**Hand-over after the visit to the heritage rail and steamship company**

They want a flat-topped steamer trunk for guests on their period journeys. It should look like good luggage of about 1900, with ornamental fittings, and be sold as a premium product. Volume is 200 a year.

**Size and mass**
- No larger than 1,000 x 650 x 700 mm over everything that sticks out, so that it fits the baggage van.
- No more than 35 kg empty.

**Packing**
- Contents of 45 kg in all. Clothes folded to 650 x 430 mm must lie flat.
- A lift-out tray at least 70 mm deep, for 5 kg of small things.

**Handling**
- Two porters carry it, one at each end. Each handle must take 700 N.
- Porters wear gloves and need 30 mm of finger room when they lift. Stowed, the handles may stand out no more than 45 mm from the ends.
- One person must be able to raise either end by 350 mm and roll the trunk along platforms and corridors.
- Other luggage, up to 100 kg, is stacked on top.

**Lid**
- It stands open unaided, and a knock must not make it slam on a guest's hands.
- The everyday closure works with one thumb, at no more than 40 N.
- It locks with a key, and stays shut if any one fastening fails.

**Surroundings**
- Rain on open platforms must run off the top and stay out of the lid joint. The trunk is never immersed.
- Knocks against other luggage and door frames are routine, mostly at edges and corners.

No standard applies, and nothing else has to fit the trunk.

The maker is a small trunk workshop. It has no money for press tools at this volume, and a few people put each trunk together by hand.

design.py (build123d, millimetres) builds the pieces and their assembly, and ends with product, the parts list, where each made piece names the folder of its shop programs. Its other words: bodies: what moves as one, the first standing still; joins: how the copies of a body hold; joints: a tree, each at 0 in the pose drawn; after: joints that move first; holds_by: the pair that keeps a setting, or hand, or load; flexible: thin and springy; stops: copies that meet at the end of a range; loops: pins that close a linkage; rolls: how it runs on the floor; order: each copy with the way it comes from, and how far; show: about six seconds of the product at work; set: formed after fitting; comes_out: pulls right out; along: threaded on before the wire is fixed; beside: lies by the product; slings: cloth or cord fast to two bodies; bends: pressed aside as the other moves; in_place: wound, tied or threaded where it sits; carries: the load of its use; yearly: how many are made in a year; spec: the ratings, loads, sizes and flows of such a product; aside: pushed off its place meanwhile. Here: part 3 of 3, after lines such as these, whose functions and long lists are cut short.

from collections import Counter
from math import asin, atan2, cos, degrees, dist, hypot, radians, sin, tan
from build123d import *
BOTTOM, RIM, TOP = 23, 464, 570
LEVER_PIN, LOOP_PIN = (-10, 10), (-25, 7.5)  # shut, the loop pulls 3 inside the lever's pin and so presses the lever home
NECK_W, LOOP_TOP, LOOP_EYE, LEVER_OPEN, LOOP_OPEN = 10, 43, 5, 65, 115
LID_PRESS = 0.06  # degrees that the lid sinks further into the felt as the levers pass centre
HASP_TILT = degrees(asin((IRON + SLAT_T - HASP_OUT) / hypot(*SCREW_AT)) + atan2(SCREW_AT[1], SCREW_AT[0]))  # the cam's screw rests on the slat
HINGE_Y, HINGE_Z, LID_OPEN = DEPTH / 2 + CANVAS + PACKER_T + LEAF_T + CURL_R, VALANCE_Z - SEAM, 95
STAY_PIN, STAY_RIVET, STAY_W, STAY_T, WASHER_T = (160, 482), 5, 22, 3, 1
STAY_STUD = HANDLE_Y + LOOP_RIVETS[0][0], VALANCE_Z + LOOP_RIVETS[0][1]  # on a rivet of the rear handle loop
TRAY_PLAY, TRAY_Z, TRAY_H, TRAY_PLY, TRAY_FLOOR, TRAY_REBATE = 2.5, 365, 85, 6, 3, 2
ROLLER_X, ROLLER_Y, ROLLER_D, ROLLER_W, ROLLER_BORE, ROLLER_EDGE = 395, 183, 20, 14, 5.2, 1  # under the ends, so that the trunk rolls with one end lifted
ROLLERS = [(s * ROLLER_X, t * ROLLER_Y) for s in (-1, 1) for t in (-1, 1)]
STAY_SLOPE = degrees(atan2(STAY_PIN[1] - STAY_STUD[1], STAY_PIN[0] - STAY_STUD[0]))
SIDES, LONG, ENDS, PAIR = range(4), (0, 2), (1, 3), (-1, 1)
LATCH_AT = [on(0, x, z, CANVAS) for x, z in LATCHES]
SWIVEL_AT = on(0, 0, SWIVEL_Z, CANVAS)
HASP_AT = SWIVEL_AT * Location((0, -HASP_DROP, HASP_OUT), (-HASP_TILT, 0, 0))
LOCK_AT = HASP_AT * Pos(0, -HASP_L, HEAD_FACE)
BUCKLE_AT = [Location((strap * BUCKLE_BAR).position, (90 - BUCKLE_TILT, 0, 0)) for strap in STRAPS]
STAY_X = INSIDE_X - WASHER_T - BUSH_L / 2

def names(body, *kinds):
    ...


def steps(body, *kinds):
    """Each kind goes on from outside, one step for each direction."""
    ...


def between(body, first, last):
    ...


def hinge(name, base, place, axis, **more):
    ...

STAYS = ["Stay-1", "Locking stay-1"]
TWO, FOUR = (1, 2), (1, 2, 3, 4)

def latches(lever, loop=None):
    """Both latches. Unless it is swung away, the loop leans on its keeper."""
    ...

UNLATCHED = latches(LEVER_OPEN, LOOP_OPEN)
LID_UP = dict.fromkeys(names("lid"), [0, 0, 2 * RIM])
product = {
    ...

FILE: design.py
    "joints": [
        hinge("lid", "body", Pos(0, HINGE_Y, HINGE_Z), [-1, 0, 0], range=[-LID_PRESS, LID_OPEN], after=UNLATCHED),
        {"name": "tray", "type": "slide", "on": "body", "moves": "tray", "at": [0, 0, TRAY_Z], "axis": [0, 0, 1], "range": [0, 160], "comes_out": True, "holds_by": "hand",
         "after": {"lid": LID_OPEN, **UNLATCHED}},
        hinge("swivel", "body", SWIVEL_AT, [0, -1, 0], holds_by="hand"),
        hinge("hasp", "swivel", HASP_AT, [-1, 0, 0], range=[-HASP_TILT, 95], after={"swivel": 180}, holds_by="hand"),
        hinge("plug", "hasp", LOCK_AT, Plane(LOCK_AT).z_dir, range=[0, 90], after={"swivel": 180, "hasp": -HASP_TILT}),
        # A lifted lever falls back. Shut, the loop's pull holds it past centre, and its clip when a load on the lid slackens the loop
        *[hinge(f"lever {k}", "body", p * Pos(0, *LEVER_PIN), [-1, 0, 0], range=[0, 125], after={f"loop {k}": LOOP_OPEN}, holds_by="hand")
          for k, p in enumerate(LATCH_AT, 1)],
        # A loop swings between its keeper and the back of its lever, so its range shifts with the lever
        *[hinge(f"loop {k}", f"lever {k}", p * Pos(0, *LOOP_PIN), [1, 0, 0], slack=True, holds_by="hand") for k, p in enumerate(LATCH_AT, 1)],
        *[hinge(f"stay {k}", "lid", Pos(s * STAY_X, *STAY_PIN), [1, 0, 0]) for k, s in enumerate(PAIR, 1)],
        *[hinge(f"buckle {k}", "body", p, [1, 0, 0], type="ball", slack=True) for k, p in enumerate(BUCKLE_AT, 1)],  # loose in the fold of its strap
        *[hinge(f"tongue {k}", f"buckle {k}", p, [1, 0, 0], slack=True) for k, p in enumerate(BUCKLE_AT, 1)],
        *[hinge(f"roller {k}", "body", Pos(x, y, ROLLER_D / 2), [0, 1, 0]) for k, (x, y) in enumerate(ROLLERS, 1)],
    ],
    "loops": [{"type": "slot", "between": [f"stay {k}", "body"], "at": [s * STAY_X, *STAY_STUD], "axis": [1, 0, 0],
               "along": [0, cos(radians(STAY_SLOPE)), sin(radians(STAY_SLOPE))]} for k, s in enumerate(PAIR, 1)],
    "bends": [[f"Latch clip-{k}", f"Latch lever-{k}"] for k in TWO],
    "rolls": {"along": [1, 0, 0], "wheels": [[f"roller {k}", f"Roller-{k}"] for k in FOUR]},
    "beside": ["Key-1"],
    "stops": [
        {"joint": "lid", "at": -LID_PRESS, "between": ["Long felt-1", "Front wall-1"]},
        {"joint": "lid", "at": LID_OPEN, "between": ["Stay-1", "Stay bush-1"]},
        {"joint": "tray", "at": 0, "between": ["Tray bottom-1", "Cleat-1"]},
        {"joint": "hasp", "at": -HASP_TILT, "between": ["Hasp-1", "Lock socket-1"]},
        *[{"joint": f"lever {k}", "at": 0, "between": [f"Latch lever-{k}", f"Latch base-{k}"]} for k in TWO],
    ],
    "order": [
        *steps("body", *between("body", "Floor", "End binding"), "Tack", *between("body", "Runner", "Left sleeve"), "Slat nail",
               *between("body", "Knee clamp", "Fork clamp"), "Clamp nail", "Long nail", "Skid", "Skid nail", "Strap guide", "Leather nail", "Handle"),
        {"put": names("body", "Cord wrap"), "in_place": "wound"},
        # Rollers, hinges, latches and hasp are pinned on the bench, and riveted on as units.
        *[step for k in FOUR for step in (
            {"group": f"caster {k}", "steps": [{"put": [f"Roller fork-{k}"]}, {"put": [f"Roller-{k}"], "from": [0, 0, -1], "travel": 30},
                                               {"put": [f"Axle-{k}"], "from": [0, -1, 0], "travel": 30}]},
            {"put": [f"@caster {k}"], "from": [0, 0, -1], "travel": 30})],
        *steps("body", "Handle loop", "Hinge packer"),
        *[step for k in TWO for step in (
            {"group": f"latch {k}", "steps": [*[{"put": [f"{kind}-{k}"], "from": [0, -1, 0], "travel": 30} for kind in ("Latch base", "Latch clip", "Clip rivet", "Latch lever")],
                                              *[{"put": [f"Lever pin-{2 * k - (s < 0)}"], "from": [s, 0, 0], "travel": 40} for s in PAIR]]},
            {"put": [f"@latch {k}"], "from": [0, -1, 0], "travel": 40})],
        {"group": "hasp", "steps": [*steps("hasp", "Hasp"), {"put": ["Lock barrel-1", "Lock plug-1"], "from": Plane(LOCK_AT).z_dir, "travel": 30}, *steps("hasp", "Lock nut"),
                                    *steps("plug", "Lock cam", "Cam screw"), *steps("swivel", "Hasp swivel", "Hasp pin")]},
        {"put": ["@hasp"], "from": [0, -1, 0], "travel": 40},
        *steps("body", "Burr", "Swivel burr", "Rivet", "Roller rivet", "Swivel rivet", "End lining"),
        {"put": ["Wall lining-1"], "from": [0, 1, 0], "travel": 60},
        {"put": ["Floor lining-1"], "from": [0, 0, 1], "travel": RIM},
        *steps("body", "Cleat", "Cleat nail"),

        {"group": "lid", "steps": [
            *steps("lid", *between("lid", "Lid top", "End valance"), "Tack", "Slat nail", *between("lid", "Valance clasp", "Dowel plate"), "Clamp nail", "Long nail", "Keeper", "Lock socket"),
            *[step for k in (1, 2, 3) for step in (
                {"group": f"hinge {k}", "steps": [{"put": [f"Body leaf-{k}"]}, {"put": [f"Lid leaf-{k}"], "from": [0, 0, 1], "travel": 30},
                                                  {"put": [f"Hinge pin-{k}"], "from": [1, 0, 0], "travel": 60}]},
                {"put": [f"@hinge {k}"], "from": [0, 1, 0], "travel": 30})],
            *steps("lid", "Burr", "Valance rivet", "Rivet", "Strap guide", "Leather nail", *between("lid", "Lid end lining", "End felt")),
            # Each stay is riveted to the lid over its two washers on the bench, and to the body once the lid is hinged.
            *[step for k, s in enumerate(PAIR, 1) for step in (
                *[{"put": [name], "from": [-s, 0, 0], "travel": 30} for name in (f"Stay washer-{k}", f"Stay washer-{k + 2}", STAYS[k - 1])],
                {"put": [f"Stay rivet-{k}"], "from": [s, 0, 0], "travel": 60})],
            {"put": names("lid", "Lid strap"), "in_place": "threaded"}]},
        {"put": ["@lid"], "from": [0, 0, 1], "travel": 160},
        *steps("body", "Hinge rivet"),
        *[step | {"aside": LID_UP | dict.fromkeys(swung, [0, 0, RIM])} for kind, swung in (("Stud burr", STAYS), ("Stay bush", []), ("Stud rivet", [])) for step in steps("body", kind)],
        {"put": ["Wall lining-2"], "from": [0, 0, 1], "travel": RIM, "aside": LID_UP},
        {"group": "tray", "steps": steps("tray", *between("tray", "Tray bottom", "Tray grip"), "Cleat nail")},
        {"put": ["@tray"], "from": [0, 0, 1], "travel": 160, "aside": LID_UP},
        *[step for k in TWO for step in ({"put": [f"Latch loop-{k}"], "path": [[0, 0, 3], [0, -40, 0]]}, *steps(f"lever {k}", "Loop pin"))],
        # On the bench, each tongue's eye is closed on its buckle and the strap is riveted round it, before it goes on the trunk
        *[step for k in TWO for step in (*steps(f"buckle {k}", "Buckle"), {"put": [f"Buckle tongue-{k}"], "along": f"Buckle-{k}"})],
        {"put": names("body", "Buckle strap"), "in_place": "threaded"},
        *steps("body", "Strap rivet"),
        {"put": names("body", "Strap link"), "from": [0, 1, 0], "travel": 30},

        {"put": ["Key-1"], "from": [0, 1, 0], "travel": 30},
    ],
    "show": [
        {"move": {"lid": -LID_PRESS}, "seconds": 0.1},
        *[{"move": move, "seconds": 0.3} for move in (latches(30), latches(LEVER_OPEN) | {"lid": 0}, UNLATCHED)],
        {"move": {"lid": LID_OPEN}, "seconds": 1.3},
        {"move": {"tray": 160}, "seconds": 0.7},
        {"move": {"tray": 0}, "seconds": 0.6},
        {"move": {"lid": 0}, "seconds": 1.1},
        *[{"move": move, "seconds": 0.25} for move in (latches(LEVER_OPEN), latches(30) | {"lid": -LID_PRESS}, latches(0))],
        {"move": {"hasp": 15, "lid": 0}, "seconds": 0.2},
        {"move": {"swivel": 180}, "seconds": 0.7},
        {"move": {"hasp": -HASP_TILT}, "seconds": 0.3},
        {"move": {"plug": 90}, "seconds": 0.4},
    ],
    "carries": [{"on": names("lid", "Lid slat"), "newtons": 1000}, {"on": ["Floor-1"], "newtons": 450}],
    "spec": {"size": [885, 608, 600], "grams": 30000,
             "loads": [{"on": f"Handle-{k}", "newtons": 700, "way": [0, 0, 1]} for k in TWO]},
}
